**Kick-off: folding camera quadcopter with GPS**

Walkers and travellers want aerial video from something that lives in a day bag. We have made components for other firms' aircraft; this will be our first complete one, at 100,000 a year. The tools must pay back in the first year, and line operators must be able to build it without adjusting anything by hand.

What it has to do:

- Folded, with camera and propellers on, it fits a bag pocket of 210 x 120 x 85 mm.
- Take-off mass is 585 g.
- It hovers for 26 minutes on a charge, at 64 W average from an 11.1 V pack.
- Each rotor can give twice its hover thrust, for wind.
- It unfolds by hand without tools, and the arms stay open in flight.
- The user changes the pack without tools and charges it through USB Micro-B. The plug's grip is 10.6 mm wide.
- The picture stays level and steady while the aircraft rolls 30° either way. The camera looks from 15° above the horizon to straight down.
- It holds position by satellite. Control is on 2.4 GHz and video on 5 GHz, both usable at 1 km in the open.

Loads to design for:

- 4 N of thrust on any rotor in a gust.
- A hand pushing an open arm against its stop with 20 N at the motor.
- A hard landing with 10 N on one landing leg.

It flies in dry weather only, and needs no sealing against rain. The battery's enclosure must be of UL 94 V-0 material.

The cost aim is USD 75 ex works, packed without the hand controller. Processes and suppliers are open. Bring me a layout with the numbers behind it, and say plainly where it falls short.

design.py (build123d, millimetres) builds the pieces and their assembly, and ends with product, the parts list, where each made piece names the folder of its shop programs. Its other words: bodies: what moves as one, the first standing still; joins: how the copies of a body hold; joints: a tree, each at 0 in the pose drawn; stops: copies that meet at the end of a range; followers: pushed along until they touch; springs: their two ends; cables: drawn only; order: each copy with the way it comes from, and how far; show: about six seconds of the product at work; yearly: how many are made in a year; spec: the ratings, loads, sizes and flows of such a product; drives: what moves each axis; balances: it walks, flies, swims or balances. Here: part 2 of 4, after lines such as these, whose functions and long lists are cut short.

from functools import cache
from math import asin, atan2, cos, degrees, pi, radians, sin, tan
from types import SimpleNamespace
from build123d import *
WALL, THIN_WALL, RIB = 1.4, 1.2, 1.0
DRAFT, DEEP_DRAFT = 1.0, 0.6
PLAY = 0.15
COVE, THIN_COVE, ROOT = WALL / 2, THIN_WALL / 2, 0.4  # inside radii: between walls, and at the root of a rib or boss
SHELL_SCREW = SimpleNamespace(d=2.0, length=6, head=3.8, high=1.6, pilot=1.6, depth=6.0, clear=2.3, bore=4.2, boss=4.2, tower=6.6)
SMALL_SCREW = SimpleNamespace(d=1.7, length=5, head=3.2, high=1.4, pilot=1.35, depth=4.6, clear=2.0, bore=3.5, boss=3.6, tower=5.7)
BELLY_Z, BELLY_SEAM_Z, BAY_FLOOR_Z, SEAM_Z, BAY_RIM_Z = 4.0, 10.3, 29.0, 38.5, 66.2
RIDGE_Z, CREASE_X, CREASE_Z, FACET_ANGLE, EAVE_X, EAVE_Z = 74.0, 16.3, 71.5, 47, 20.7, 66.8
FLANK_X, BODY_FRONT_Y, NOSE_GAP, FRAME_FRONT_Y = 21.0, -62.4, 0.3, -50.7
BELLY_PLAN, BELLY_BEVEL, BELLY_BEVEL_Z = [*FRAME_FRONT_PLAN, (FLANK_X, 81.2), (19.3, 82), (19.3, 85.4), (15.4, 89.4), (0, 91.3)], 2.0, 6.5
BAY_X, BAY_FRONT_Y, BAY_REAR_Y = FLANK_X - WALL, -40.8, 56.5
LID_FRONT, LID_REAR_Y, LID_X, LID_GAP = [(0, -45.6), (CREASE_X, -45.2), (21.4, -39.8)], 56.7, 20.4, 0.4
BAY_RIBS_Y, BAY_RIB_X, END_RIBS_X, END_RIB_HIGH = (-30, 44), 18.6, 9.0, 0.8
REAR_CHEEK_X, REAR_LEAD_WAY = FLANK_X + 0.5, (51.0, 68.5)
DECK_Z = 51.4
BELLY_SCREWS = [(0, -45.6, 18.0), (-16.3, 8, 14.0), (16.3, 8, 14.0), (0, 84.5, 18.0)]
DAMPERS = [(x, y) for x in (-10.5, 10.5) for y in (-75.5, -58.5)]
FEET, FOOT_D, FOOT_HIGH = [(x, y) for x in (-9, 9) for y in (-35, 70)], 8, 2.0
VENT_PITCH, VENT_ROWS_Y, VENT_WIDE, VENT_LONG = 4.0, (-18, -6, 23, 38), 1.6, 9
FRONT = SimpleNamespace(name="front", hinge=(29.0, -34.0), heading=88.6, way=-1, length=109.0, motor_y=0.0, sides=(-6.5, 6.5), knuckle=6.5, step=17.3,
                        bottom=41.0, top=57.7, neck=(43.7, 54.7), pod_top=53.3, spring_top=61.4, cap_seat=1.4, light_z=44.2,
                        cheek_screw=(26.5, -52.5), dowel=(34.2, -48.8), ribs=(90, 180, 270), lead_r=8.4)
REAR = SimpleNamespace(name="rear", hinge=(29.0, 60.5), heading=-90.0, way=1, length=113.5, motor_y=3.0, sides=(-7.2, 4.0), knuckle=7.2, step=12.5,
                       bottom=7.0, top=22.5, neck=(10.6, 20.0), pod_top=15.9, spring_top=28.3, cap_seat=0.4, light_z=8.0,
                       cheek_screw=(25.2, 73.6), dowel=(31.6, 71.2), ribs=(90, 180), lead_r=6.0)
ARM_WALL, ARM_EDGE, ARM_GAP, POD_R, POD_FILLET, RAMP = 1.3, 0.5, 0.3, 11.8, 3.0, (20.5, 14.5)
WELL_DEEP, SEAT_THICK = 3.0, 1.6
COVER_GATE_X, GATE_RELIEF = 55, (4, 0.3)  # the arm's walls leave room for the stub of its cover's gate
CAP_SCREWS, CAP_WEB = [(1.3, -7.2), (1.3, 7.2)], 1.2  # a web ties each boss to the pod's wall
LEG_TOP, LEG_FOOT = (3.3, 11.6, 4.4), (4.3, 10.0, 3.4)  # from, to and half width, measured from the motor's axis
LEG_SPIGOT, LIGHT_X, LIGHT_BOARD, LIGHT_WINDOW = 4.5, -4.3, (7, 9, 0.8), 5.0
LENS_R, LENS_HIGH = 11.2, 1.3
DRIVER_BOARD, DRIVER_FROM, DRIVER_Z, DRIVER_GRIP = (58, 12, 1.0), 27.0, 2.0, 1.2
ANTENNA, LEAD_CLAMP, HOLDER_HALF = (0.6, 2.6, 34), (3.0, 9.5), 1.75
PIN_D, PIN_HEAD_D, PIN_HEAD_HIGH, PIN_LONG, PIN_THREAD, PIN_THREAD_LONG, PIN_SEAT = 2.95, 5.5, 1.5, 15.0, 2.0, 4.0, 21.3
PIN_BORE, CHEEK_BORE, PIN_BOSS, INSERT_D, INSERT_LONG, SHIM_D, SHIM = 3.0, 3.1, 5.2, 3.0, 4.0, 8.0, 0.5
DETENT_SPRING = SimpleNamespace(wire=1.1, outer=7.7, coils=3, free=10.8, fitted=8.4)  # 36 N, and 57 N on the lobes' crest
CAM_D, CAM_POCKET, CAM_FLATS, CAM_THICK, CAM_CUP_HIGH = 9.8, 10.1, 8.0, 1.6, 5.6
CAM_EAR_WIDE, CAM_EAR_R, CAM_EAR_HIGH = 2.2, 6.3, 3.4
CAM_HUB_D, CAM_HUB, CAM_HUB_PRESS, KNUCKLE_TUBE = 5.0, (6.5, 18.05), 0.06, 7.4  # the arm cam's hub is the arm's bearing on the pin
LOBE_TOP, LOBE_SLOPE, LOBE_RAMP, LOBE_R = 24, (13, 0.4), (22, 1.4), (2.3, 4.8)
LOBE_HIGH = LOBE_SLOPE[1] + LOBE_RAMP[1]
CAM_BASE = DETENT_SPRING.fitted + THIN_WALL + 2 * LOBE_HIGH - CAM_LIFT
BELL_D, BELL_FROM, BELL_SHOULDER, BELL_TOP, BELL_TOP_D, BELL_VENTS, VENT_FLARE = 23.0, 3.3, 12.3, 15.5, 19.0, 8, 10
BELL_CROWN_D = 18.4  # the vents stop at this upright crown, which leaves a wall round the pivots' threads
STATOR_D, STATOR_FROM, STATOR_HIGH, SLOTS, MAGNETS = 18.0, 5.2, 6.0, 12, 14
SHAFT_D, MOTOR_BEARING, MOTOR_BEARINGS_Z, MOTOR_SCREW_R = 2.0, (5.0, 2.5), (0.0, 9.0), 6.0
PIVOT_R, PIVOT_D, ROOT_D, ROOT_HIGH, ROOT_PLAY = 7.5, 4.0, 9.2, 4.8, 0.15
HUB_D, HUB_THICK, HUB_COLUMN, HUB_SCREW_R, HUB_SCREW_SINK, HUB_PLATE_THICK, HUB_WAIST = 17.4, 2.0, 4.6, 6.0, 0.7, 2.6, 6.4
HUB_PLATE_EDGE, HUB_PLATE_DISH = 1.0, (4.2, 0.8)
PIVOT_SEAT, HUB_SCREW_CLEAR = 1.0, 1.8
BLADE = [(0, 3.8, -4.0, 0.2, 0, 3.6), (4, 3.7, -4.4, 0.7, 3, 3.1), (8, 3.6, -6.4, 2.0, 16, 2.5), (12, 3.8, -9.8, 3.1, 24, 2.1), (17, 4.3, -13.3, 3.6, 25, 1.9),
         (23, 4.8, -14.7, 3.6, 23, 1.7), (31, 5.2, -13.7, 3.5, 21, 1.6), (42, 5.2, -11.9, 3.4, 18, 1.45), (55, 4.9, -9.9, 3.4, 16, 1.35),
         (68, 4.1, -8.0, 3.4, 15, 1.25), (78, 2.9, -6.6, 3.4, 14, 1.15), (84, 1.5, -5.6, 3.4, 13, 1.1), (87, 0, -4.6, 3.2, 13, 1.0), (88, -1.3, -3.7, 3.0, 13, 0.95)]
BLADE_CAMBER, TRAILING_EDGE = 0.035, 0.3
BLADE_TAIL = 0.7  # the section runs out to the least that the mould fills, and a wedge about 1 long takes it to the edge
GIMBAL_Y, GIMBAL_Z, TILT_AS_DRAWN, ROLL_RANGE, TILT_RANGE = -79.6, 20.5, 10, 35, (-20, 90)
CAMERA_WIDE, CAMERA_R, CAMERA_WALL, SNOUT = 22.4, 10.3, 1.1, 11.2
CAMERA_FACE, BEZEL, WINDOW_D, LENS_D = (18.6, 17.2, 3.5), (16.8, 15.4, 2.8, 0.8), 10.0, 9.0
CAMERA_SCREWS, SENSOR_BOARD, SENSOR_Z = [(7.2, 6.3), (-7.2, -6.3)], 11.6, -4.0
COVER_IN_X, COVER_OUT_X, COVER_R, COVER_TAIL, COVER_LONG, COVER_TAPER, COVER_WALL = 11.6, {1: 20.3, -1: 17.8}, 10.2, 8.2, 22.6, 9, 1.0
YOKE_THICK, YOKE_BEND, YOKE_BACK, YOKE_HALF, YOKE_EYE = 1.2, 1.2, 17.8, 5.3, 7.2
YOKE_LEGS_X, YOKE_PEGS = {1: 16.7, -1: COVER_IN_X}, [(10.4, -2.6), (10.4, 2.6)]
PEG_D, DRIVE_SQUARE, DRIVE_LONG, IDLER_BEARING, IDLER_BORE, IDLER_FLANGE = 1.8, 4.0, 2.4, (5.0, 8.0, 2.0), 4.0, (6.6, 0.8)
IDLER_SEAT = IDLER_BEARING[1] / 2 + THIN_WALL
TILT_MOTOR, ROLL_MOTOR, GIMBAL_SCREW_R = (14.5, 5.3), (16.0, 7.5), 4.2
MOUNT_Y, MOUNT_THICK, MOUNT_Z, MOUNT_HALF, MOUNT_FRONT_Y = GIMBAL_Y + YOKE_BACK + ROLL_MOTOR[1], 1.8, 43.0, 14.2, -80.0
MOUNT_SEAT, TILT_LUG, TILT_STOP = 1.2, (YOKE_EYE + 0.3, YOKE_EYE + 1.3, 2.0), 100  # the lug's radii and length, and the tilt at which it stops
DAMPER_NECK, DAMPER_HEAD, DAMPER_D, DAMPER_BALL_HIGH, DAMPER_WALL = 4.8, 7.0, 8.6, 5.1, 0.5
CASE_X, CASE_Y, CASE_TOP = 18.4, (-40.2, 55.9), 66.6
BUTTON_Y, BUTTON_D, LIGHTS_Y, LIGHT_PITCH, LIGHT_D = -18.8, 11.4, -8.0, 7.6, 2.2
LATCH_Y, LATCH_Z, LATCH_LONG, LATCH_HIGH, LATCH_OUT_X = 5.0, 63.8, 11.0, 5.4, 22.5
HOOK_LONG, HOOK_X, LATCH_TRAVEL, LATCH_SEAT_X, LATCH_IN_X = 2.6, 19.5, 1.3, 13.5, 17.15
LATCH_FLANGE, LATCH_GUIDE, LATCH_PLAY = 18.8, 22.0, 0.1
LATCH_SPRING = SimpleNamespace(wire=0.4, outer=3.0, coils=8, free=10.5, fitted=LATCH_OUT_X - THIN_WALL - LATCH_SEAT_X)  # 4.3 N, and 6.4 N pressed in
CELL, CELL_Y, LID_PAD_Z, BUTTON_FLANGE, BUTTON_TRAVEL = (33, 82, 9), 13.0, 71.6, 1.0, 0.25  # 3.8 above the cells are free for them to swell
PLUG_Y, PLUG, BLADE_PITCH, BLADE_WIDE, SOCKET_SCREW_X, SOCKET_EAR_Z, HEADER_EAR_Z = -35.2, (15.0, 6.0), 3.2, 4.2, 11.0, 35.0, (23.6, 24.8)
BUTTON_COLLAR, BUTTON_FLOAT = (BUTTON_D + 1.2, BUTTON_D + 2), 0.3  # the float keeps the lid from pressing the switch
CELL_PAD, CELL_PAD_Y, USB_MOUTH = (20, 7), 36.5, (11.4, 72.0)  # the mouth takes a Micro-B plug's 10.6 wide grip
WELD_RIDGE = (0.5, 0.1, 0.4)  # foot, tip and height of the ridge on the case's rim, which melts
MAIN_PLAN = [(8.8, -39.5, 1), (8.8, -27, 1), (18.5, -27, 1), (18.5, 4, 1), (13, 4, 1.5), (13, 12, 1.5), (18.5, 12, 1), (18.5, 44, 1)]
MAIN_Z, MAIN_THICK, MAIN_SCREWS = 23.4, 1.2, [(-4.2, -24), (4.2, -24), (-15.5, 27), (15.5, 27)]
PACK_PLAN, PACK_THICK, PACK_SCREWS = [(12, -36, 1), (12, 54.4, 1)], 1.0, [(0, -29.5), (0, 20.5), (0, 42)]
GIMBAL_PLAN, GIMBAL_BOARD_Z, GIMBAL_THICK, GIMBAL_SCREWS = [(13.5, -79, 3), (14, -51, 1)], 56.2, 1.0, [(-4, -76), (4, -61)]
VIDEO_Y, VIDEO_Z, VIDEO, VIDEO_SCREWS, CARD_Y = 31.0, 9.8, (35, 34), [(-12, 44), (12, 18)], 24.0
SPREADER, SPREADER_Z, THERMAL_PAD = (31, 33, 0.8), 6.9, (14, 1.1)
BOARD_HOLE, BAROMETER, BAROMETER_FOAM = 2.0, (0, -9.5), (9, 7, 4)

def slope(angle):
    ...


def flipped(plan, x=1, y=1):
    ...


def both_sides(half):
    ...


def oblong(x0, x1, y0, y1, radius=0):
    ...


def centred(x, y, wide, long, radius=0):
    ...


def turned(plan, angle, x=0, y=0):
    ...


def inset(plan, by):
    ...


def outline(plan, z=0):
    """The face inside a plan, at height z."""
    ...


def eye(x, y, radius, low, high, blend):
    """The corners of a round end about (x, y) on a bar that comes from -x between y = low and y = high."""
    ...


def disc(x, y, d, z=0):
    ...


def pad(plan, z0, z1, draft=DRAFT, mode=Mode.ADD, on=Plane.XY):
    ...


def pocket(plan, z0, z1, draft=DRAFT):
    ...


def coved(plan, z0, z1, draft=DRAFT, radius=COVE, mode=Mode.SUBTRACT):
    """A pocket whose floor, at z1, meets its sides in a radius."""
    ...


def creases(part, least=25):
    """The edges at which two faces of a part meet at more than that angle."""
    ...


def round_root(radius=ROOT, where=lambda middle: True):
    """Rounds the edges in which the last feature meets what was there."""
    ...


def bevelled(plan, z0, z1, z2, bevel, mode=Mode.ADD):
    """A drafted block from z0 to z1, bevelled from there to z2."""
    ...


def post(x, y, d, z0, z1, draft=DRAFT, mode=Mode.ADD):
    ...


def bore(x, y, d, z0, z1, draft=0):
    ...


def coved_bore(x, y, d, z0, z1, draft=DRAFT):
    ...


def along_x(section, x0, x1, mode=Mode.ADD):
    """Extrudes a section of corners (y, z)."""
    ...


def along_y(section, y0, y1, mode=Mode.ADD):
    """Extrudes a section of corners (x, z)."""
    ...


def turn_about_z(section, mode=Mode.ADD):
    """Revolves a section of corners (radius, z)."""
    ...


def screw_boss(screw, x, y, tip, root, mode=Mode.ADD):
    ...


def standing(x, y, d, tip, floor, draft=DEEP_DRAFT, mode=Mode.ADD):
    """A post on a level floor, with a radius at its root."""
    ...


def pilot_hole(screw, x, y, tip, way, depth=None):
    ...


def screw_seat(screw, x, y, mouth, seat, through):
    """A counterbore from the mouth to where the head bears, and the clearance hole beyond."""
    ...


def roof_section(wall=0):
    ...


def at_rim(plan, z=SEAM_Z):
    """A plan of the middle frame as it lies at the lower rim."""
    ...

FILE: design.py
@cache
def make_belly_cover():
    plan, floor, foot_z = at_rim(both_sides(BELLY_PLAN)), BELLY_Z + WALL, FOOT_HIGH
    with BuildPart() as room:
        bevelled(inset(plan, WALL), BELLY_SEAM_Z, BELLY_BEVEL_Z + 0.5, floor, BELLY_BEVEL - 0.7)
        fillet([edge for edge in creases(room.part) if edge.center().Z < BELLY_SEAM_Z - 0.1 and edge.center().Y < BELLY_PLAN[2][1] - 5], COVE)
        for x, y in FEET:
            post(x, y, FOOT_D - 0.6, foot_z + WALL, floor + 0.1, -30)
        fillet(room.edges().group_by(Axis.Z)[0], COVE)
    with BuildPart() as belly:
        bevelled(plan, BELLY_SEAM_Z, BELLY_BEVEL_Z, BELLY_Z, BELLY_BEVEL)
        for x, y in FEET:
            post(x, y, FOOT_D + 1, foot_z, BELLY_Z + 0.1, -30)
            round_root(COVE)
        add(room.part, mode=Mode.SUBTRACT)
        for side in (1, -1):
            pocket(flipped(oblong(BAY_X - 2, FLANK_X + 1, *REAR_LEAD_WAY), side), BELLY_BEVEL_Z + 0.2, BELLY_SEAM_Z + 0.1, -DRAFT)
            for y in (-36, 40):  # tongues that locate it in the frame
                x = FLANK_X + 0.3 - WALL - 0.1
                pad(flipped(oblong(x - RIB, x, y - 3, y + 3), side), BELLY_SEAM_Z + 1.5, floor - 0.1, -DEEP_DRAFT)
                pad(flipped(oblong(x - 0.5, x + 0.6, y - 2.9, y + 2.9), side), BELLY_SEAM_Z, floor + 0.5, -DEEP_DRAFT)
        for x, y, z in BELLY_SCREWS:
            standing(x, y, SHELL_SCREW.tower, z, floor)
            if y < BAY_REAR_Y:  # a web ties the tower to the wall
                pad(centred(x * 1.16, y, 2.4, 4.4) if x else centred(0, y - 3.1, 4.4, 2.3), BELLY_SEAM_Z, floor - 0.05, -DEEP_DRAFT)
            screw_seat(SHELL_SCREW, x, y, BELLY_Z - 0.1, z - WALL, z + 0.1)
        for x, y in VIDEO_SCREWS:
            standing(x, y, SMALL_SCREW.boss, VIDEO_Z, floor)
            pilot_hole(SMALL_SCREW, x, y, VIDEO_Z, -1)
        for y in (VIDEO_Y - 14.8, VIDEO_Y - 0.5, VIDEO_Y + 14.8):
            pad(centred(0, y, 16, RIB), SPREADER_Z, floor - 0.1, -DRAFT)
            round_root()
        vents = [centred(k * VENT_PITCH, y, VENT_WIDE, VENT_LONG, 0.6) for k in range(-2, 3) for y in VENT_ROWS_Y]
        extrude([outline(vent, BELLY_Z - 0.1) for vent in vents], amount=WALL + 0.2, dir=(0, 0, 1), mode=Mode.SUBTRACT)
    return belly.part


# Arms
def arm_plan(arm, wall=0):
    low, high = arm.sides[0] + wall, arm.sides[1] - wall
    pod = eye(arm.length, arm.motor_y, POD_R - wall, low, high, 0.6 if wall else POD_FILLET)
    return pod + flipped(eye(0, 0, arm.knuckle - wall, low, high, 0.6 if wall else 2), -1)[::-1]


def arm_middle(arm):
    return sum(arm.sides) / 2


def cover_screws(arm):
    return [(DRIVER_FROM - 3.2, arm_middle(arm)), (DRIVER_FROM + DRIVER_BOARD[0] + 3.2, arm_middle(arm))]


def motor_seat(arm):
    return arm.pod_top - WELL_DEEP


def motor_screws():
    return [turned([(MOTOR_SCREW_R, 0)], angle)[0] for angle in (0, 120, 240)]


def cam_key(play):
    """The round cam with two flats."""
    r, half = CAM_D / 2 + play, CAM_FLATS / 2 + play
    with BuildSketch() as key:
        Circle(r)
        Rectangle(3 * r, 2 * half, mode=Mode.INTERSECT)
    return key.sketch


@cache
def arm_beam(name):
    """A hollow beam, open underneath, from the hinge's knuckle to the motor's pod."""
    arm = FRONT if name == "front" else REAR
    x, y, seat = arm.length, arm.motor_y, motor_seat(arm)
    ramp_top, ramp_foot = (x - r for r in RAMP)
    cam_floor, cam_top = arm.spring_top - CAM_BASE - CAM_THICK, arm.spring_top - CAM_BASE - 0.1
    with BuildPart() as room:
        pad(arm_plan(arm, ARM_WALL), arm.bottom, arm.top)
        under_cam, under_neck, under_top = cam_floor - THIN_WALL, arm.neck[1] - ARM_WALL, arm.top - ARM_WALL
        ceiling = [(6.4, under_cam), (6.6, under_neck), (arm.step + ARM_WALL, under_neck), (arm.step + ARM_WALL + 0.2, under_top), (ramp_top - 0.5, under_top),
                   (ramp_foot - 0.5, arm.pod_top - ARM_WALL), (x - POD_R - 0.1, arm.pod_top - ARM_WALL), (x - POD_R + 0.1, seat - SEAT_THICK)]
        along_y([(-20, 0), (-20, under_cam), *((*corner, 0.9) for corner in ceiling), (x + 20, seat - SEAT_THICK), (x + 20, 0)], -30, 30, Mode.INTERSECT)
        fillet([edge for edge in creases(room.part) if edge.center().Z > arm.bottom + 0.1], ARM_WALL / 2)
        for (sx, sy), way in zip(cover_screws(arm), (1, -1)):
            ends = (sx - way * HOLDER_HALF, sx + way * (3.2 + DRIVER_GRIP))
            holder = [(ends[0], sy - HOLDER_HALF, HOLDER_HALF), (ends[1], sy - HOLDER_HALF), (ends[1], sy + HOLDER_HALF), (ends[0], sy + HOLDER_HALF, HOLDER_HALF)]
            pad(holder, arm.bottom + 2.7, arm.top, -DEEP_DRAFT, Mode.SUBTRACT)
            round_root()
        pad(oblong(DRIVER_FROM - 0.1, DRIVER_FROM + DRIVER_BOARD[0] + 0.1, arm_middle(arm) - 0.55, arm_middle(arm) + 0.55),
            arm.bottom + DRIVER_Z + DRIVER_BOARD[1] + 0.1, arm.bottom + 1, -DEEP_DRAFT)
        relief = arm.sides[1] - arm.sides[0] - 2 * (ARM_WALL - GATE_RELIEF[1])
        pad(centred(COVER_GATE_X, arm_middle(arm), GATE_RELIEF[0], relief), arm.bottom, arm.bottom + THIN_WALL + 0.4)
        for cx, cy in CAP_SCREWS:
            tip = arm.bottom + arm.cap_seat + THIN_WALL
            standing(x + cx, y + cy, SMALL_SCREW.boss, tip, seat - SEAT_THICK, mode=Mode.SUBTRACT)
            pad(centred(x + cx, y + cy * 1.3, CAP_WEB, 4), tip + 0.3, arm.top, -DEEP_DRAFT, Mode.SUBTRACT)
    with BuildPart() as beam:
        pad(arm_plan(arm), arm.bottom, arm.top)
        along_y([(-20, arm.neck[1]), (arm.step, arm.neck[1], ARM_WALL / 2), (arm.step + 0.1, arm.top + 1), (-20, arm.top + 1)], -30, 30, Mode.SUBTRACT)
        along_y([(ramp_top, arm.top), (ramp_foot, arm.pod_top), (x + 20, arm.pod_top), (x + 20, arm.top)], -30, 30, Mode.SUBTRACT)
        chamfer([e for e in beam.edges().group_by(Axis.Z)[-1] if e.length > 30], ARM_EDGE)
        add(room.part, mode=Mode.SUBTRACT)
        along_y([(-20, 0), (-20, arm.neck[0]), (arm.step, arm.neck[0]), (arm.step + 0.1, arm.bottom), (arm.step + 0.1, 0)], -30, 30, Mode.SUBTRACT)
        standing(0, 0, KNUCKLE_TUBE, arm.neck[0], under_cam, DRAFT)
        for angle in arm.ribs:  # ribs tie the cam's tube to the knuckle
            pad(turned(oblong(3, arm.knuckle - 0.7, -RIB / 2, RIB / 2), angle), arm.neck[0] + 0.4, cam_floor - 0.6, -DEEP_DRAFT)
        bore(0, 0, CAM_POCKET, cam_top, arm.neck[1] + 0.1, -DRAFT)
        extrude(Pos(0, 0, cam_floor) * cam_key(0.05), amount=CAM_THICK, mode=Mode.SUBTRACT)
        pocket(centred(0, 0, 2, CAM_FLATS + 1.2), cam_floor, cam_top + 0.1, -DRAFT)  # room for the cam's gate
        bore(0, 0, CAM_HUB_D - CAM_HUB_PRESS, cam_floor + 0.1, arm.neck[0] - 0.1)
        bore(0, 0, CAM_HUB_D + 0.8, cam_floor + 0.1, cam_floor - 0.5, 45)
        coved_bore(x, y, 2 * (POD_R - WALL), arm.pod_top + 0.1, seat)
        bore(x, y, 5.4, seat - SEAT_THICK - 0.1, seat + 0.1)
        pocket(centred(x - 7.4, y, 4, 5.4, 0.8), seat - SEAT_THICK - 0.1, seat + 0.1, 3)
        for mx, my in motor_screws():
            bore(x + mx, y + my, 2.3, seat - SEAT_THICK - 0.1, seat + 0.1)
        for sx, sy in cover_screws(arm):
            pilot_hole(SMALL_SCREW, sx, sy, arm.bottom + 2.7, 1, 8)
        for cx, cy in CAP_SCREWS:
            pilot_hole(SMALL_SCREW, x + cx, y + cy, arm.bottom + arm.cap_seat + THIN_WALL, 1, 8)
    return beam.part


def make_front_arm():
    return arm_beam("front")


def make_left_rear_arm():
    return arm_beam("rear")


def make_right_rear_arm():
    return mirror(arm_beam("rear"), Plane.XZ)


@cache
def arm_cover(name):
    arm = FRONT if name == "front" else REAR
    low, high = arm.sides[0] + ARM_WALL + PLAY, arm.sides[1] - ARM_WALL - PLAY
    start, inside = arm.step + 0.2, arm.bottom + THIN_WALL
    with BuildPart() as cover:
        pad(oblong(start, arm.length - 8, low, high), inside, arm.bottom)
        bore(arm.length, arm.motor_y, 2 * (POD_R - ARM_WALL + 0.1), inside + 0.1, arm.bottom - 0.1, -DRAFT)
        # A tongue closes the neck, so that the leads can leave it only over the cheek's hollow
        tongue = arm.neck[0] + 0.1
        pad(oblong(start, start + THIN_WALL, low, high), inside, tongue + RIB, 0)
        pad(oblong(arm.lead_r - 1.2, start + THIN_WALL, low, high), tongue, tongue + RIB, 0)
        bore(0, 0, 2 * arm.lead_r, tongue - 0.1, tongue + RIB + 0.1, -30)
        for x in (DRIVER_FROM + 2, DRIVER_FROM + DRIVER_BOARD[0] - 2):
            pad(centred(x, arm_middle(arm), RIB, 3), arm.bottom + DRIVER_Z, inside - 0.1, -DRAFT)
        for x, y in cover_screws(arm):
            post(x, y, SMALL_SCREW.tower, arm.bottom + 2.7, inside - 0.1, -DRAFT)
            screw_seat(SMALL_SCREW, x, y, arm.bottom - 0.1, arm.bottom + 1.5, arm.bottom + 3)
    return cover.part


def make_front_arm_cover():
    return arm_cover("front")


def make_left_rear_arm_cover():
    return arm_cover("rear")


def make_right_rear_arm_cover():
    return mirror(arm_cover("rear"), Plane.XZ)


def pod_cap_fittings(arm, underside, inside):
    """The screw towers of a pod's cap, and the two pads that its light board lies on."""
    seat = arm.bottom + arm.cap_seat
    for x, y in CAP_SCREWS:
        post(x, y, SMALL_SCREW.tower, seat + THIN_WALL, inside - 0.1, -DRAFT)
        screw_seat(SMALL_SCREW, x, y, underside - 0.1, seat, seat + 2)
    for side in (1, -1):
        pad(centred(LIGHT_X - 0.5, side * (LIGHT_BOARD[1] / 2 - 0.3), 4.5, THIN_WALL), arm.light_z, inside - 0.1, -DRAFT)


def leg_section(size, wall=0):
    return oblong(size[0] + wall, size[1] - wall, wall - size[2], size[2] - wall, max(1.2 - wall, 0.4))


@cache
def make_leg():
    """The cap under a front pod, with the hollow leg that holds an antenna."""
    under, inside = FRONT.bottom, FRONT.bottom + THIN_WALL
    with BuildPart() as leg:
        spigot = 2 * (POD_R - ARM_WALL - PLAY)  # it reaches up into the pod, and takes the leg's side loads
        post(0, 0, spigot, under, inside + LEG_SPIGOT)
        bore(0, 0, spigot - 2 * RIB - 0.2, inside, inside + LEG_SPIGOT + 0.1, -DRAFT)
        pocket(oblong(-POD_R, POD_R, -5.4, 5.4), inside, inside + LEG_SPIGOT + 0.1, -3)
        pocket(centred(CAP_SCREWS[0][0], 0, CAP_WEB + 0.4, 2 * POD_R), under + FRONT.cap_seat + THIN_WALL + 0.1, inside + LEG_SPIGOT + 0.1, -DRAFT)
        pocket(oblong(-POD_R - 1, 0.5 - spigot / 2, -5, 5), inside + 0.1, under - 0.1, -DRAFT)
        loft([outline(leg_section(LEG_TOP), under), outline(leg_section(LEG_FOOT), 0)], ruled=True)
        fillet(leg.edges().group_by(Axis.Z)[0], 0.6)
        mouth = (LEG_TOP[0], LEG_TOP[1] - 1.2, LEG_TOP[2])
        loft([outline(leg_section(mouth, THIN_WALL), inside), outline(leg_section(LEG_FOOT, THIN_WALL), 3)], ruled=True, mode=Mode.SUBTRACT)
        pod_cap_fittings(FRONT, under, inside)
        bore(LIGHT_X, 0, LIGHT_WINDOW, under - 0.1, inside + 0.1)
    return leg.part


def make_front_lens():
    with BuildPart() as lens:
        r = LIGHT_WINDOW / 2 - 0.05
        turn_about_z([(0, -THIN_WALL - 0.3), (r - 0.3, -THIN_WALL - 0.3), (r, -THIN_WALL), (r, 0), (r + 0.8, 0), (r + 0.8, 0.9),
                      (r - 1.1, 0.9), (r - 1.2, -0.3), (0, -0.3)])
    return lens.part


@cache
def make_rear_lens():
    under, spigot = REAR.bottom - LENS_HIGH, POD_R - ARM_WALL - PLAY
    with BuildPart() as lens:
        turn_about_z([(0, under), (LENS_R - 0.1, under, 0.8), (LENS_R, REAR.bottom), (spigot, REAR.bottom), (spigot - 0.05, REAR.bottom + 0.9),
                      (spigot - 1.1, REAR.bottom + 0.9), (spigot - 1.2, under + 1.1), (0, under + 1.1)])
        pod_cap_fittings(REAR, under, under + 1.1)
    return lens.part


# Hinge detent
def lobe_plan(centre, span, z):
    inner, outer = LOBE_R[0], LOBE_R[1] - 0.05 * abs(z)
    at = lambda r, a: Vector(r * cos(radians(centre + a * span / 2)), r * sin(radians(centre + a * span / 2)), z)
    return Face(Wire([Edge.make_line(at(inner, -1), at(outer, -1)), Edge.make_three_point_arc(at(outer, -1), at(outer, 0), at(outer, 1)),
                      Edge.make_line(at(outer, 1), at(inner, 1)), Edge.make_three_point_arc(at(inner, 1), at(inner, 0), at(inner, -1))]))


def lobes(way):
    """Two lobes on z = 0. The cams ride over each other in mid travel, and their ramps press the arm against either stop."""
    for centre in (0, 180):
        span, z = LOBE_TOP, LOBE_HIGH
        for angle, fall in (LOBE_SLOPE, LOBE_RAMP):
            loft([lobe_plan(centre, span + angle * k / 2, way * (z - fall * k / 4)) for k in range(5)])
            span, z = span + 2 * angle, z - fall


def make_arm_cam(hole=PIN_BORE, draft=0):
    r, (top, bottom) = CAM_HUB_D / 2, (CAM_BASE - below for below in CAM_HUB)
    with BuildPart() as cam:
        extrude(cam_key(0), amount=-CAM_THICK)
        lobes(1)
        turn_about_z([(0, bottom), (r - 0.1, bottom), (r, bottom + 0.1), (r, LOBE_HIGH + 0.2), (r - 0.04, top - 0.4), (r - 0.4, top), (0, top)])
        bore(0, 0, hole, bottom, top, draft)
    return cam.part


def make_detent_cam():
    top = THIN_WALL + CAM_CUP_HIGH
    with BuildPart() as cam:
        post(0, 0, CAM_D + 0.1, top, 0, DEEP_DRAFT)
        pad(centred(0, 0, CAM_EAR_WIDE, 2 * CAM_EAR_R), top, top - CAM_EAR_HIGH, DEEP_DRAFT)
        bore(0, 0, DETENT_SPRING.outer + 0.25, THIN_WALL, top, -DEEP_DRAFT)
        lobes(-1)
        bore(0, 0, CAM_HUB_D + 0.15, THIN_WALL, -LOBE_HIGH - 0.1, -DRAFT)
    return cam.part


def coil_spring(spring):
    with BuildPart() as tube:
        turn_about_z(oblong(spring.outer / 2 - spring.wire, spring.outer / 2, 0, spring.fitted))
    return tube.part


def make_detent_spring():
    return coil_spring(DETENT_SPRING)


PIN_SOCKET = (2.0, 1.1)  # across the flats, deep


def make_hinge_pin():
    r, tip = PIN_D / 2, PIN_LONG + PIN_THREAD_LONG
    with BuildPart() as pin:
        turn_about_z([(0, -PIN_HEAD_HIGH), (PIN_HEAD_D / 2, -PIN_HEAD_HIGH, 0.4), (PIN_HEAD_D / 2, 0), (r, 0), (r, PIN_LONG - 0.2), (r - 0.2, PIN_LONG),
                      (PIN_THREAD / 2, PIN_LONG), (PIN_THREAD / 2, tip - 0.25), (PIN_THREAD / 2 - 0.25, tip), (0, tip)])
        with BuildSketch(Plane.XY.offset(-PIN_HEAD_HIGH)):
            RegularPolygon(PIN_SOCKET[0] / 2, 6, major_radius=False)
        extrude(amount=PIN_SOCKET[1], mode=Mode.SUBTRACT)
    return pin.part


# Rotor motor: a bought 1806 outrunner
def make_motor_base():
    with BuildPart() as base:
        post(0, 0, 8.4, 0, 3, 0)
        for angle in (0, 120, 240):
            pad(turned([(0, -2.1), (MOTOR_SCREW_R + 2.1, -2.1, 2), (MOTOR_SCREW_R + 2.1, 2.1, 2), (0, 2.1)], angle), 0, 3, 0)
        post(0, 0, 6.6, 3, MOTOR_BEARINGS_Z[1] + MOTOR_BEARING[1], 0)
        bore(0, 0, 4, 0, 20)
        for z in MOTOR_BEARINGS_Z:
            bore(0, 0, MOTOR_BEARING[0], z, z + MOTOR_BEARING[1])
        for x, y in motor_screws():
            bore(x, y, 2, 0, 3)
    return base.part


def make_motor_stator():
    top = STATOR_FROM + STATOR_HIGH
    with BuildPart() as stator:
        with BuildSketch(Plane.XY.offset(STATOR_FROM)):
            Circle(STATOR_D / 2)
            Circle(STATOR_D / 2 - 0.7, mode=Mode.SUBTRACT)
            with PolarLocations(STATOR_D / 2, SLOTS, 180 / SLOTS):
                Rectangle(3, 1.2, mode=Mode.SUBTRACT)
            Circle(5.4)
            Circle(3.3, mode=Mode.SUBTRACT)
        extrude(amount=STATOR_HIGH)
        for k in range(SLOTS):
            coil = Plane.YZ.offset(5) * outline(oblong(-1.2, 1.2, STATOR_FROM - 1.2, top + 1.2, 1))
            extrude(Rot(0, 0, 360 / SLOTS * k) * coil, amount=3.35)
    return stator.part


def make_motor_bearing():
    with BuildPart() as bearing:
        turn_about_z(oblong(SHAFT_D / 2 + 0.02, MOTOR_BEARING[0] / 2, 0, MOTOR_BEARING[1]))
    return bearing.part


def hub_top():
    return HUB_THICK + ROOT_HIGH + 2 * ROOT_PLAY


def bell_holes():
    """Tapped holes for the hub's screws, and for the pivots' screws, which pass through the hub's posts."""
    return [place for side in (1, -1) for place in ((0, side * HUB_SCREW_R), (side * PIVOT_R, 0))]


def make_motor_bell():
    r, shaft, ceiling = BELL_D / 2, SHAFT_D / 2, BELL_TOP - 2.2
    tip, race = BELL_TOP + hub_top() + HUB_PLATE_THICK, MOTOR_BEARINGS_Z[1] + MOTOR_BEARING[1] + 0.05
    with BuildPart() as bell:
        turn_about_z([(0, -1.1), (shaft, -1.1), (shaft, -0.45), (1.7, -0.45), (1.7, -0.05), (shaft, -0.05), (shaft, race), (1.6, race), (2.6, ceiling),
                      (r - 2, ceiling), (r - 0.9, BELL_SHOULDER - 0.6), (r - 0.9, BELL_FROM), (r, BELL_FROM), (r, BELL_SHOULDER + 0.8), (BELL_TOP_D / 2, BELL_TOP),
                      (shaft, BELL_TOP), (shaft, tip - 0.2), (shaft - 0.2, tip), (0, tip)])
        for k in range(BELL_VENTS):
            vent = [(r - 2.4, -1.7, 0.8), (r + 1, -3.1), (r + 1, 3.1), (r - 2.4, 1.7, 0.8)]
            pocket(turned(vent, 360 / BELL_VENTS * k), BELL_SHOULDER, BELL_TOP + 1, -VENT_FLARE)
        turn_about_z(oblong(PIVOT_R, BELL_CROWN_D / 2, ceiling, BELL_TOP))
        with BuildSketch(Plane.XY.offset(STATOR_FROM)):  # magnets
            with PolarLocations(STATOR_D / 2 + 1.05, MAGNETS):
                Rectangle(1.5, 3.3)
        extrude(amount=STATOR_HIGH)
        for x, y in bell_holes():
            bore(x, y, 1.6, ceiling - 0.1, BELL_TOP)
    return bell.part


# Propeller
def make_hub():
    ear = PIVOT_R + ROOT_D / 2
    with BuildPart() as hub:
        post(0, 0, HUB_D, 0, HUB_THICK, 2)
        pad(centred(0, 0, 2 * ear, ROOT_D, ROOT_D / 2), 0, HUB_THICK, 2)
        post(0, 0, HUB_COLUMN, hub_top(), 1, -DRAFT)
        for x in (-PIVOT_R, PIVOT_R):
            post(x, 0, PIVOT_D - 0.1, hub_top(), 1, -DEEP_DRAFT)
            bore(x, 0, HUB_SCREW_CLEAR - 0.1, hub_top() + 0.1, -0.1, -DEEP_DRAFT)
        for y in (-HUB_SCREW_R, HUB_SCREW_R):
            bore(0, y, SMALL_SCREW.bore, HUB_THICK - HUB_SCREW_SINK, HUB_THICK + 0.1, -DRAFT)
            bore(0, y, HUB_SCREW_CLEAR, -0.1, HUB_THICK)
        bore(0, 0, SHAFT_D + 0.04, -0.1, hub_top() + 0.1, -DEEP_DRAFT)
    return hub.part


def make_hub_plate():
    with BuildPart() as plate:
        end = eye(PIVOT_R, 0, ROOT_D / 2, -HUB_WAIST / 2, HUB_WAIST / 2, 3)
        pad(end + flipped(end, -1, -1), 0, HUB_PLATE_THICK)
        fillet(plate.edges().group_by(Axis.Z)[-1], HUB_PLATE_EDGE)
        bore(0, 0, HUB_PLATE_DISH[0], HUB_PLATE_THICK, HUB_PLATE_THICK - HUB_PLATE_DISH[1], 30)
        for x in (-PIVOT_R, PIVOT_R):
            bore(x, 0, SMALL_SCREW.bore, PIVOT_SEAT, HUB_PLATE_THICK + 0.1, -DRAFT)
            bore(x, 0, HUB_SCREW_CLEAR, -0.1, PIVOT_SEAT)
        bore(0, 0, SHAFT_D + 0.1, -0.1, HUB_PLATE_THICK + 0.1)
    return plate.part


def aerofoil(x, lead, trail, rise, pitch, thick, steps=12):
    """A cambered section across the blade, its back and its face as one curve each: an oval at the root, and from there on a NACA four-digit section."""
    chord, formed, edges = lead - trail, min(pitch / 20, 1) if x < 20 else 1, []
    for way in (1, -1):
        points = []
        for k in range(steps + 1):
            u = (1 - cos(pi * k / steps)) / 2
            naca = 5 * (thick - 0.3 * BLADE_TAIL) * (0.2969 * u ** 0.5 - 0.126 * u - 0.3516 * u ** 2 + 0.2843 * u ** 3 - 0.1036 * u ** 4) + u * BLADE_TAIL / 2
            naca = TRAILING_EDGE / 2 if k == steps - 1 else naca
            half = formed * naca + (1 - formed) * thick / 2 * sin(pi * k / steps) ** 0.6 if 0 < k < steps else 0
            points.append(Vector(x, lead - u * chord, rise - u * chord * slope(pitch) + 4 * BLADE_CAMBER * chord * u * (1 - u) * min(pitch / 10, 1) + way * half))
        edges.append(Edge.make_spline(points, parameters=list(range(steps + 1))))
    return Face(Wire(edges))


@cache
def make_ccw_blade():
    with BuildPart() as blade:
        loft([aerofoil(*row) for row in BLADE])
        r, half = ROOT_D / 2, ROOT_HIGH / 2
        turn_about_z([(0, -half), (r - 0.15, -half), (r, 0), (r - 0.15, half), (0, half)])
        bore(0, 0, PIVOT_D + 0.2, -half - 1, half + 1, DEEP_DRAFT)
    return blade.part


def make_cw_blade():
    return mirror(make_ccw_blade(), Plane.XZ)


# Gimbal
def mount_blank():
    back, top, foot = MOUNT_Y + MOUNT_THICK, MOUNT_Z + WALL, GIMBAL_Z - 7.5
    with BuildPart() as mount:
        pad(oblong(-8.5, 8.5, MOUNT_Y - 0.6, back + 1, 0.5), MOUNT_Z + 0.1, foot, DEEP_DRAFT)
        for side in (1, -1):  # webs, whose lower corners end the roll
            pad(flipped(oblong(3.2, 4.6, MOUNT_Y - 6, MOUNT_Y + 0.5, 0.4), side), MOUNT_Z + 0.1, GIMBAL_Z + 10.5, DEEP_DRAFT)
            round_root(COVE, lambda middle: GIMBAL_Z + 11 < middle.Z < MOUNT_Z)
        pad(oblong(-MOUNT_HALF - 1, MOUNT_HALF + 1, MOUNT_FRONT_Y - 1, back + 3), top, MOUNT_Z, 0)
        round_root(COVE)
        pad(oblong(-MOUNT_HALF, MOUNT_HALF, MOUNT_FRONT_Y, back, 2), top, foot - 1, DEEP_DRAFT, Mode.INTERSECT)
        pocket(centred(0, -68, 11, 10, 2), top + 0.1, MOUNT_Z - 0.1, 3)
        for x, y in DAMPERS:
            bore(x, y, DAMPER_NECK, MOUNT_Z - 0.1, top + 0.1)
    return mount.part

def mount_side_cores(reach=12):
    """The roll motor's seat and screw holes from the front, and the screws' seats from behind, which slides form."""
    with BuildPart() as front:
        along_y(oblong(-10, 10, GIMBAL_Z - 9, GIMBAL_Z + 9), MOUNT_Y - reach, MOUNT_Y)
        for x in (-GIMBAL_SCREW_R, GIMBAL_SCREW_R):
            extrude(Plane.XZ.offset(-MOUNT_Y) * disc(x, GIMBAL_Z, 1.9), amount=-MOUNT_SEAT)
    with BuildPart() as back:
        along_y(centred(0, GIMBAL_Z, 2 * GIMBAL_SCREW_R + 3.8, 3.8, 1.9), MOUNT_Y + MOUNT_SEAT, MOUNT_Y + reach)
    return front.part, back.part


def make_gimbal_mount():
    with BuildPart() as mount:
        add(mount_blank())
        add(mount_side_cores(), mode=Mode.SUBTRACT)
    return mount.part


def damper_levels():
    """From the damper's waist: the ball's shoulder, the collar's face, and the head's face and tip."""
    face = (DECK_Z - MOUNT_Z - WALL) / 2
    return DAMPER_BALL_HIGH / 2, face, face + WALL, face + WALL + 1.6


def damper_blank():
    (ball, face, catch, tip), neck, head = damper_levels(), DAMPER_NECK / 2, DAMPER_HEAD / 2
    half = [(0, tip), (neck, tip), (head, catch + 0.6), (head, catch), (neck, catch), (neck, face), (head, face), (head, face - DAMPER_WALL), (neck, face - DAMPER_WALL),
            (neck, ball, 0.2), (DAMPER_D / 2, ball, 1.55)]
    with BuildPart() as blank:
        turn_about_z([*half, *flipped(half, 1, -1)[::-1]])
    return blank.part


def damper_core(reach=1):
    (ball, _, _, tip), neck = damper_levels(), DAMPER_NECK / 2 - DAMPER_WALL
    half = [(0, tip + reach), (neck, tip + reach), (neck, ball - DAMPER_WALL, 0.7), (DAMPER_D / 2 - DAMPER_WALL, ball - DAMPER_WALL, 1.05)]
    with BuildPart() as core:
        turn_about_z([*half, *flipped(half, 1, -1)[::-1]])
    return core.part


def make_damper():
    """A thin hollow ball, with a collar and a head at each end."""
    with BuildPart() as damper:
        add(damper_blank())
        add(damper_core(), mode=Mode.SUBTRACT)
    return damper.part


def gimbal_motor_stator(d, high):
    """The fixed half of a flat gimbal motor with Hall sensors, standing on z = 0."""
    with BuildPart() as stator:
        turn_about_z([(0.8, 0), (d / 2, 0), (d / 2, 1.2), (d / 2 - 1.5, 1.2), (d / 2 - 1.5, high * 0.65), (0.8, high * 0.65)])
        for x in (-GIMBAL_SCREW_R, GIMBAL_SCREW_R):
            bore(x, 0, 1.6, 0, 3)
    return stator.part


def gimbal_motor_rotor(d, high, square):
    with BuildPart() as rotor:
        inside = high * 0.65 + 0.1
        turn_about_z([(0, 0.3), (0.75, 0.3), (0.75, inside), (d / 2 - 1.3, inside), (d / 2 - 1.3, 1.4), (d / 2, 1.4), (d / 2, high - 0.3), (d / 2 - 0.3, high), (0, high)])
        if square:
            pad(centred(0, 0, DRIVE_SQUARE, DRIVE_SQUARE, 0.3), high, high + DRIVE_LONG, 0)
        else:
            for x in (-GIMBAL_SCREW_R, GIMBAL_SCREW_R):
                bore(x, 0, 1.6, inside, high)
    return rotor.part


def yoke_holes(side):
    """Holes in a leg of the yoke: y from the tilt axis, z, diameter."""
    pegs = [(y, z, PEG_D + 0.1) for y, z in YOKE_PEGS]
    return pegs + ([(0, z, 1.8) for z in (-GIMBAL_SCREW_R, GIMBAL_SCREW_R)] if side > 0 else [(0, 0, IDLER_BEARING[0])])


def yoke_leg_plan(end):
    return [(end, YOKE_HALF), (end, -YOKE_HALF), *flipped(eye(0, 0, YOKE_EYE, -YOKE_HALF, YOKE_HALF, 2), -1)]


def make_yoke():
    left, right, t = YOKE_LEGS_X[1], -YOKE_LEGS_X[-1], YOKE_THICK
    with BuildPart() as yoke:
        pad([(right - t, -10), (right, -10), (right, YOKE_BACK - t, YOKE_BEND), (left, YOKE_BACK - t, YOKE_BEND), (left, -10), (left + t, -10),
             (left + t, YOKE_BACK, YOKE_BEND + t), (right - t, YOKE_BACK, YOKE_BEND + t)], -10, 10, 0)
        along_x(yoke_leg_plan(YOKE_BACK + 1), -30, 30, Mode.INTERSECT)
        for side in (1, -1):
            for y, z, d in yoke_holes(side):
                extrude(Plane.YZ * disc(y, z, d), amount=30 * side, mode=Mode.SUBTRACT)
        for x in (-GIMBAL_SCREW_R, GIMBAL_SCREW_R):
            extrude(Plane.XZ * disc(x, 0, 1.8), amount=-30, mode=Mode.SUBTRACT)
    return yoke.part


def yoke_cover(side):
    """A cup over one leg of the yoke: x runs back from the tilt axis, z outward from its rim."""
    deep, leg = COVER_OUT_X[side] - COVER_IN_X, YOKE_LEGS_X[side] - COVER_IN_X
    plan = [(COVER_LONG, COVER_TAIL, 3), (COVER_LONG, -COVER_TAIL, 3), *flipped(eye(0, 0, COVER_R, -COVER_TAIL, COVER_TAIL, 12), -1)]
    with BuildPart() as room:
        coved(inset(plan, COVER_WALL), 0, deep - COVER_WALL, COVER_TAPER, COVER_WALL / 2, Mode.ADD)
        if side < 0:  # the tilt's lower stop, which keeps the camera from winding up its leads
            angle = 270 - TILT_STOP - degrees(atan2(TILT_LUG[2], TILT_LUG[0]))
            pocket(turned(oblong(TILT_LUG[0], COVER_R, -THIN_WALL, 0), angle), 0.1, deep, -DEEP_DRAFT)
            round_root(where=lambda middle: middle.Z > 0.2)
    with BuildPart() as cover:
        pad(plan, 0, deep, COVER_TAPER)
        fillet(cover.edges().group_by(Axis.Z)[-1], 0.7)
        add(room.part, mode=Mode.SUBTRACT)
        for x, y in YOKE_PEGS:
            standing(x, y, 3.0, leg + YOKE_THICK, deep - COVER_WALL, DRAFT)
            post(x, y, PEG_D, leg + YOKE_THICK + 0.1, leg + 0.1, DRAFT)
    return cover.part


def make_left_yoke_cover():
    return yoke_cover(1)


def make_right_yoke_cover():
    return yoke_cover(-1)


def idler_pin_outside():
    """From the nose to the flange. The pin slides into the bearing, and is glued in the yoke, so that no force goes through the balls."""
    r, long = IDLER_BEARING[0] / 2 - 0.012, YOKE_THICK + COVER_IN_X - CAMERA_WIDE / 2 + 0.4 + IDLER_BEARING[2] + 0.3
    return [(r - 0.15, long), (r, long - 0.3), (r, 0), (IDLER_FLANGE[0] / 2, 0), (IDLER_FLANGE[0] / 2, -IDLER_FLANGE[1])]


def make_idler_pin():
    outside = idler_pin_outside()
    with BuildPart() as pin:
        turn_about_z([*outside, (IDLER_BORE / 2, outside[-1][1]), (IDLER_BORE / 2, outside[0][1])])
    return pin.part


def ring(inner, outer, wide):
    with BuildPart() as piece:
        turn_about_z(oblong(inner / 2, outer / 2, 0, wide))
    return piece.part


def camera_pivots():
    """Each half of the camera's housing takes half of the motor's square and half of the idler bearing."""
    half, (_, outer, wide) = CAMERA_WIDE / 2, IDLER_BEARING
    along_x(centred(0, 0, DRIVE_SQUARE + 0.04, DRIVE_SQUARE + 0.04), half - DRIVE_LONG - 0.1, half + 1, Mode.SUBTRACT)
    extrude(Plane.YZ.offset(-half - 1) * disc(0, 0, outer), amount=wide + 1.4, mode=Mode.SUBTRACT)
    extrude(Plane.YZ.offset(-half) * disc(0, 0, outer - 1.6), amount=wide + 3, mode=Mode.SUBTRACT)


def camera_corner(x, y, d, wide=12):
    """A boss or recess about a screw, run out to the housing's corner."""
    return flipped(oblong(abs(x) - d / 2, abs(x) - d / 2 + wide, abs(y) - d / 2, 20, d / 2 - 0.05), x / abs(x), y / abs(y))


def snout(wall=0):
    wide, high, radius = CAMERA_FACE
    rows = [(0, CAMERA_WIDE, 2 * CAMERA_R, 1.6), (SNOUT * 0.45, CAMERA_WIDE - 0.7, 2 * CAMERA_R - 0.9, 2.6), (SNOUT, wide, high, radius)]
    return Solid.make_loft([outline(centred(0, 0, w - 2 * wall, h - 2 * wall, r - wall), z).outer_wire() for z, w, h, r in rows])


@cache
def make_camera_front():
    """z is the optical axis, x the tilt axis."""
    half, inside = CAMERA_WIDE / 2, SNOUT - BEZEL[3] - CAMERA_WALL
    with BuildPart() as room:
        add(snout(CAMERA_WALL))
        pocket(centred(0, 0, 40, 40), inside, SNOUT + 1, 0)
        pad(oblong(half - DRIVE_LONG - 1.3, half, -3.2, 3.2), 0, SNOUT, -DRAFT, Mode.SUBTRACT)
        pad(oblong(-half, IDLER_BEARING[2] + 1.4 - half, -IDLER_SEAT, IDLER_SEAT), 0, SNOUT, -DRAFT, Mode.SUBTRACT)
        for x, y in CAMERA_SCREWS:
            screw_boss(SMALL_SCREW, x, y, 0, SNOUT, Mode.SUBTRACT)
    with BuildPart() as front:
        add(snout())
        add(room.part, mode=Mode.SUBTRACT)
        pocket(centred(0, 0, BEZEL[0] + 0.3, BEZEL[1] + 0.3, BEZEL[2] + 0.15), SNOUT - BEZEL[3], SNOUT + 0.1, -2)
        post(0, 0, LENS_D + 2.2, inside - 2, inside + 0.1, -DRAFT)
        turn_about_z([(0, 0), (LENS_D / 2 + 0.15, 0), (LENS_D / 2 + 0.05, inside), (3.6, inside),
                      (4.1, SNOUT - BEZEL[3] + 0.1), (0, SNOUT - BEZEL[3] + 0.1)], Mode.SUBTRACT)
        pad(oblong(-COVER_IN_X - 1, 0.5 - half, *TILT_LUG[:2]), 0, TILT_LUG[2])  # meets the yoke going up, and a rib of its cover going down
        camera_pivots()
        for x, y in CAMERA_SCREWS:
            pilot_hole(SMALL_SCREW, x, y, 0, 1)
    return front.part


@cache
def make_camera_back():
    half = CAMERA_WIDE / 2
    with BuildPart() as room:
        extrude(Plane.YZ * disc(0, 0, 2 * (CAMERA_R - CAMERA_WALL)), amount=half, both=True)
        pad(centred(0, 0, CAMERA_WIDE - 2 * CAMERA_WALL, 40), 0, -CAMERA_R, DRAFT, Mode.INTERSECT)
        pad(oblong(half - DRIVE_LONG - 1.3, half, -3.2, 3.2), 0, -CAMERA_R, -DRAFT, Mode.SUBTRACT)
        pad(oblong(-half, IDLER_BEARING[2] + 1.4 - half, -IDLER_SEAT, IDLER_SEAT), 0, -CAMERA_R, -DRAFT, Mode.SUBTRACT)
        for x, y in CAMERA_SCREWS:
            pad(camera_corner(x, y, SMALL_SCREW.tower), 0, -CAMERA_R, -DRAFT, Mode.SUBTRACT)
        for y in (-3.5, 3.5):  # ribs behind the sensor's board
            pad(centred(0, y, 6, RIB), SENSOR_Z - 0.8, -CAMERA_R, -DRAFT, Mode.SUBTRACT)
    with BuildPart() as back:
        extrude(Plane.YZ * disc(0, 0, 2 * CAMERA_R), amount=half + 1, both=True)
        pad(centred(0, 0, CAMERA_WIDE, 40), 0, -CAMERA_R - 1, DRAFT, Mode.INTERSECT)
        add(room.part, mode=Mode.SUBTRACT)
        camera_pivots()
        for x, y in CAMERA_SCREWS:
            pocket(camera_corner(x, y, SMALL_SCREW.bore, SMALL_SCREW.bore), -THIN_WALL, -CAMERA_R, -DEEP_DRAFT)
            bore(x, y, SMALL_SCREW.clear, -THIN_WALL, 0.1)
    return back.part


def make_camera_bezel():
    with BuildPart() as bezel:
        pad(centred(0, 0, *BEZEL[:3]), 0, BEZEL[3], 0)
        bore(0, 0, WINDOW_D + 0.3, 0, BEZEL[3])
    return bezel.part


def make_camera_window():
    with BuildPart() as glass:
        post(0, 0, WINDOW_D, 0, 0.5, 0)
    return glass.part


def make_camera_module():
    half, front = SENSOR_BOARD / 2, SNOUT - BEZEL[3] - CAMERA_WALL
    with BuildPart() as module:
        pad(both_sides([(half - 2.6, -half), (half, 2.6 - half), (half, half - 2.6), (half - 2.6, half)]), SENSOR_Z - 0.8, SENSOR_Z, 0)
        pad(centred(0, 0, 9, 9, 2), SENSOR_Z, SENSOR_Z + 4, 0)
        turn_about_z([(0, 0), (4, 0), (4, 5), (LENS_D / 2, 5), (LENS_D / 2, front), (3.4, front), (2.4, front - 0.9), (1.4, front - 0.4), (0, front - 0.2)])
    return module.part


# Battery
def case_plan(wall=0):
    return inset(oblong(-CASE_X, CASE_X, *CASE_Y, 2), wall)


def case_room():
    return [(x, y, 2 * THIN_COVE) for x, y, _ in case_plan(THIN_WALL)]


@cache
def make_battery_case():
    floor = BAY_FLOOR_Z + THIN_WALL
    with BuildPart() as case:
        bevelled(case_plan(), CASE_TOP, BAY_FLOOR_Z + 0.6, BAY_FLOOR_Z, 0.6)
        coved(case_room(), CASE_TOP, floor, DEEP_DRAFT, THIN_COVE)
        pocket(centred(0, PLUG_Y, PLUG[0] + 0.3, PLUG[1] + 0.3, 0.5), floor + 0.1, BAY_FLOOR_Z - 0.1)
        for side in (1, -1):
            pocket(centred(side * CASE_X, LATCH_Y, 5, LATCH_GUIDE + 2 * PLAY), LATCH_Z - LATCH_HIGH / 2 - LATCH_PLAY, CASE_TOP + 1, -DEEP_DRAFT)
            standing(side * SOCKET_SCREW_X, PLUG_Y, SMALL_SCREW.boss, SOCKET_EAR_Z, floor)
            pilot_hole(SMALL_SCREW, side * SOCKET_SCREW_X, PLUG_Y, SOCKET_EAR_Z, -1)
    return case.part


def weld_rim():
    """The rim's height before the ridge has melted into it."""
    foot, tip, high = WELD_RIDGE
    return CASE_TOP - high * (foot + tip) / 2 / THIN_WALL


def battery_case_blank():
    """The case as moulded: its rim stands lower, and carries the ridge that melts when the lid is welded on."""
    foot, tip, high = WELD_RIDGE
    rim, middle, draft = weld_rim(), case_plan(THIN_WALL / 2), degrees(atan2((foot - tip) / 2, high))
    with BuildPart() as ridge:
        pad(inset(middle, -foot / 2), rim, rim + high, draft)
        pocket(inset(middle, foot / 2), rim, rim + high, -draft)
        for gap in (centred(0, LATCH_Y, 4 * CASE_X, LATCH_GUIDE + 2), centred(0, CASE_Y[1], USB_MOUTH[0], 6)):
            pocket(gap, rim, rim + high, -draft)
    with BuildPart() as blank:
        add(make_battery_case())
        pocket(case_plan(-1), rim, CASE_TOP + 1, 0)
        add(ridge.part)
    return blank.part


def lights():
    return [LIGHTS_Y + k * LIGHT_PITCH for k in range(4)]


def latch_guide(side):
    """A box under the lid, open below, that holds a latch with its spring. It stops both ends of the latch's flange, going out and going in."""
    low, stop = LATCH_Z - LATCH_HIGH / 2, LATCH_IN_X - THIN_WALL - LATCH_TRAVEL
    across = lambda x0, x1, long, radius=0: flipped(oblong(x0, x1, LATCH_Y - long / 2, LATCH_Y + long / 2, radius), side)
    with BuildPart() as guide:
        pad(across(stop - RIB, CASE_X - 0.1, LATCH_GUIDE), low, RIDGE_Z, -DEEP_DRAFT)
        pad(across(LATCH_SEAT_X - RIB, stop, LATCH_SPRING.outer + 0.4 + 2 * RIB), low, RIDGE_Z, -DEEP_DRAFT)
        along_y(roof_section(0.5), -100, 100, Mode.INTERSECT)
        pocket(across(stop - 0.05, LATCH_IN_X + 0.05, LATCH_FLANGE + 2 * ROOT, ROOT), low, RIDGE_Z, DEEP_DRAFT)
        pocket(across(stop, CASE_X + 1, LATCH_LONG + 2 * HOOK_LONG + 0.4), low, RIDGE_Z, DEEP_DRAFT)
        pocket(across(LATCH_SEAT_X - 0.03, stop + 1, LATCH_SPRING.outer + 0.4), low, CASE_TOP + 1, DEEP_DRAFT)
        pocket(across(LATCH_SEAT_X - 0.6, stop + 1, LATCH_SPRING.outer + 0.4 + 1.1), low, low + 0.9, 35)  # leads the spring in
    add(guide.part)
    round_root(where=lambda middle: abs(middle.X) < stop - RIB / 2)


@cache
def make_battery_lid():
    (x0, y0), (x1, y1) = LID_FRONT[1:]
    plan = both_sides([*LID_FRONT[:2], (LID_X, y0 + (LID_X - x0) * (y1 - y0) / (x1 - x0)), (LID_X, LID_REAR_Y)])
    board_top = CASE_TOP + PACK_THICK
    with BuildPart() as room:
        pad(case_room(), CASE_TOP, RIDGE_Z)
        pad(oblong(-15, 15, LID_FRONT[1][1] + THIN_WALL, CASE_Y[0], 1), CASE_TOP, RIDGE_Z)
        along_y([(x, z, 2) for x, z, _ in roof_section(THIN_WALL)], -100, 100, Mode.INTERSECT)
        fillet([edge for edge in creases(room.part) if edge.center().Z > CASE_TOP + 0.1], THIN_COVE)
        pad(centred(0, BUTTON_Y, BUTTON_D + 4.3, BUTTON_D + 4.3, 2), LID_PAD_Z - BUTTON_FLOAT - BUTTON_FLANGE, RIDGE_Z, -DRAFT, Mode.SUBTRACT)
        round_root()
        pad(centred(0, BUTTON_Y, BUTTON_D + 2.3, BUTTON_D + 2.3, 1.6), LID_PAD_Z, CASE_TOP + 1, -DRAFT)
        pad(oblong(-2.5, 2.5, BUTTON_Y + BUTTON_D / 2 + 2, lights()[-1] + 3), LID_PAD_Z, RIDGE_Z, -DRAFT, Mode.SUBTRACT)
        for x, y in PACK_SCREWS:
            screw_boss(SMALL_SCREW, x, y, board_top, RIDGE_Z, Mode.SUBTRACT)
            round_root()
    with BuildPart() as lid:
        pad(plan, CASE_TOP, RIDGE_Z + 1)
        along_y(roof_section(), -100, 100, Mode.INTERSECT)
        add(room.part, mode=Mode.SUBTRACT)
        bore(0, BUTTON_Y, BUTTON_D + 0.4, LID_PAD_Z - 0.1, RIDGE_Z + 1, DEEP_DRAFT)
        for y in lights():
            bore(0, y, LIGHT_D + 0.25, LID_PAD_Z - 0.1, RIDGE_Z + 1, DEEP_DRAFT)
        for x, y in PACK_SCREWS:
            pilot_hole(SMALL_SCREW, x, y, board_top, 1)
        pocket(centred(0, LID_REAR_Y - 1, USB_MOUTH[0], 6), CASE_TOP, USB_MOUTH[1])
        for side in (1, -1):
            latch_guide(side)
            # Tongues locate the lid in the case
            for y in BAY_RIBS_Y:
                x = CASE_X - THIN_WALL - 0.1
                pad(flipped(oblong(x - RIB, x, y - 3, y + 3), side), CASE_TOP - 1.5, EAVE_Z + 3.4, -DEEP_DRAFT)
                pad(flipped(oblong(x - 0.5, x + 0.6, y - 2.9, y + 2.9), side), CASE_TOP, EAVE_Z + 2.6, -DEEP_DRAFT)
    return lid.part


def make_power_button():
    collar = LID_PAD_Z - BUTTON_FLOAT
    with BuildPart() as button:
        post(0, 0, BUTTON_D, collar, RIDGE_Z + 1)
        along_y(roof_section(-0.2), -20, 20, Mode.INTERSECT)
        pad(centred(0, 0, *BUTTON_COLLAR, 1.5), collar - BUTTON_FLANGE, collar)
        bore(0, 0, BUTTON_D - 2.4, collar - BUTTON_FLANGE - 0.1, RIDGE_Z - 1.6, DRAFT)
        post(0, 0, 2.2, CASE_TOP + PACK_THICK + 2, RIDGE_Z - 1.5, -DRAFT)
    return button.part


def make_light_guide():
    with BuildPart() as guide:
        pad(oblong(-2.2, 2.2, lights()[0] - 2.2, lights()[-1] + 2.2, 1), LID_PAD_Z - 1.1, LID_PAD_Z)
        for y in lights():
            post(0, y, LIGHT_D, LID_PAD_Z - 0.1, RIDGE_Z + 0.05)
            post(0, y, LIGHT_D, LID_PAD_Z - 1, CASE_TOP + PACK_THICK + 1.4)
    return guide.part


def make_battery_latch():
    """z points outward from the case's inner wall, y up."""
    out, hook, half, reach = LATCH_OUT_X - LATCH_IN_X, HOOK_X - LATCH_IN_X, LATCH_HIGH / 2, LATCH_LONG / 2 + HOOK_LONG
    with BuildPart() as latch:
        pad(centred(0, 0, LATCH_FLANGE, LATCH_HIGH + 0.1, 0.5), -THIN_WALL, 0)
        bevelled(centred(0, 0, LATCH_LONG, LATCH_HIGH, 1.4), 0, out - 0.5, out, 0.5)
        along_x([(-0.3, 0), (-0.33, hook), (-0.7, hook), (0.1 - half, 1.15), (0.08 - half, 0)], -reach, reach)
        pocket(centred(0, 0, LATCH_LONG - 2.4, LATCH_SPRING.outer + 0.4, 0.6), -THIN_WALL, out - THIN_WALL, DEEP_DRAFT)
    return latch.part


def make_cell():
    wide, long, thick = CELL
    with BuildPart() as cell:
        along_y(oblong(-wide / 2, wide / 2, 0, thick, 1.5), -long / 2, long / 2)
        fillet(cell.edges().group_by(Axis.Y)[-1], 0.5)
        for x in (-9, 9):
            pad(centred(x, -long / 2 - 1, 6, 3), thick / 2 - 0.15, thick / 2 + 0.15, 0)
    return cell.part


def plug_blades():
    return [(k - 1.5) * BLADE_PITCH for k in range(4)]


def make_battery_header():
    """Its ears are screwed to the frame, so that the board takes none of the plug's force."""
    half, ear = BLADE_WIDE / 2, [z - MAIN_Z for z in HEADER_EAR_Z]
    with BuildPart() as header:
        pad(centred(0, 0, *PLUG, 0.5), 0, BAY_FLOOR_Z - MAIN_Z - 0.1, 0)
        pad(centred(0, 0, 2 * SOCKET_SCREW_X + 4, 4.4, 2), *ear, 0)
        for x in plug_blades():
            along_x([(-half, 5), (half, 5), (half, 11.6), (half - 0.8, 12.4), (0.8 - half, 12.4), (-half, 11.6)], x - 0.4, x + 0.4)
        for x in (-SOCKET_SCREW_X, SOCKET_SCREW_X):
            bore(x, 0, BOARD_HOLE, *ear)
    return header.part


def make_battery_socket():
    ear = SOCKET_EAR_Z - BAY_FLOOR_Z
    with BuildPart() as socket:
        pad(centred(0, 0, *PLUG, 0.5), 0.1, 10, 0)
        pad(centred(0, 0, 2 * SOCKET_SCREW_X + 4, 4.4, 2), ear, ear + 1, 0)
        for x in plug_blades():
            pocket(centred(x, 0, 0.84, BLADE_WIDE + 0.5), 0, 8, 0)
        for x in (-SOCKET_SCREW_X, SOCKET_SCREW_X):
            bore(x, 0, BOARD_HOLE, ear, ear + 1)
    return socket.part


def make_switch():
    with BuildPart() as switch:
        pad(centred(0, 0, 5.2, 5.2, 0.5), 0, 2 - BUTTON_TRAVEL, 0)
        bore(0, 0, 2.05, 1, 2)
    return switch.part


def make_switch_plunger():
    with BuildPart() as plunger:
        post(0, 0, 2, 1 + BUTTON_TRAVEL, 2, 0)
    return plunger.part


# Boards and modules
def bare_board(plan, thick, holes=()):
    with BuildPart() as board:
        pad(plan, 0, thick, 0)
        for x, y in holes:
            bore(x, y, BOARD_HOLE, 0, thick)
    return board.part


def make_main_board():
    return bare_board(both_sides(MAIN_PLAN), MAIN_THICK, MAIN_SCREWS)


def make_motor_driver_board():
    return bare_board(centred(0, 0, *DRIVER_BOARD[:2], 0.5), DRIVER_BOARD[2])


def make_light_board():
    return bare_board(centred(0, 0, *LIGHT_BOARD[:2], 1), LIGHT_BOARD[2])


def make_battery_board():
    return bare_board(both_sides(PACK_PLAN), PACK_THICK, PACK_SCREWS)


def make_gimbal_board():
    return bare_board(both_sides(GIMBAL_PLAN), GIMBAL_THICK, GIMBAL_SCREWS)
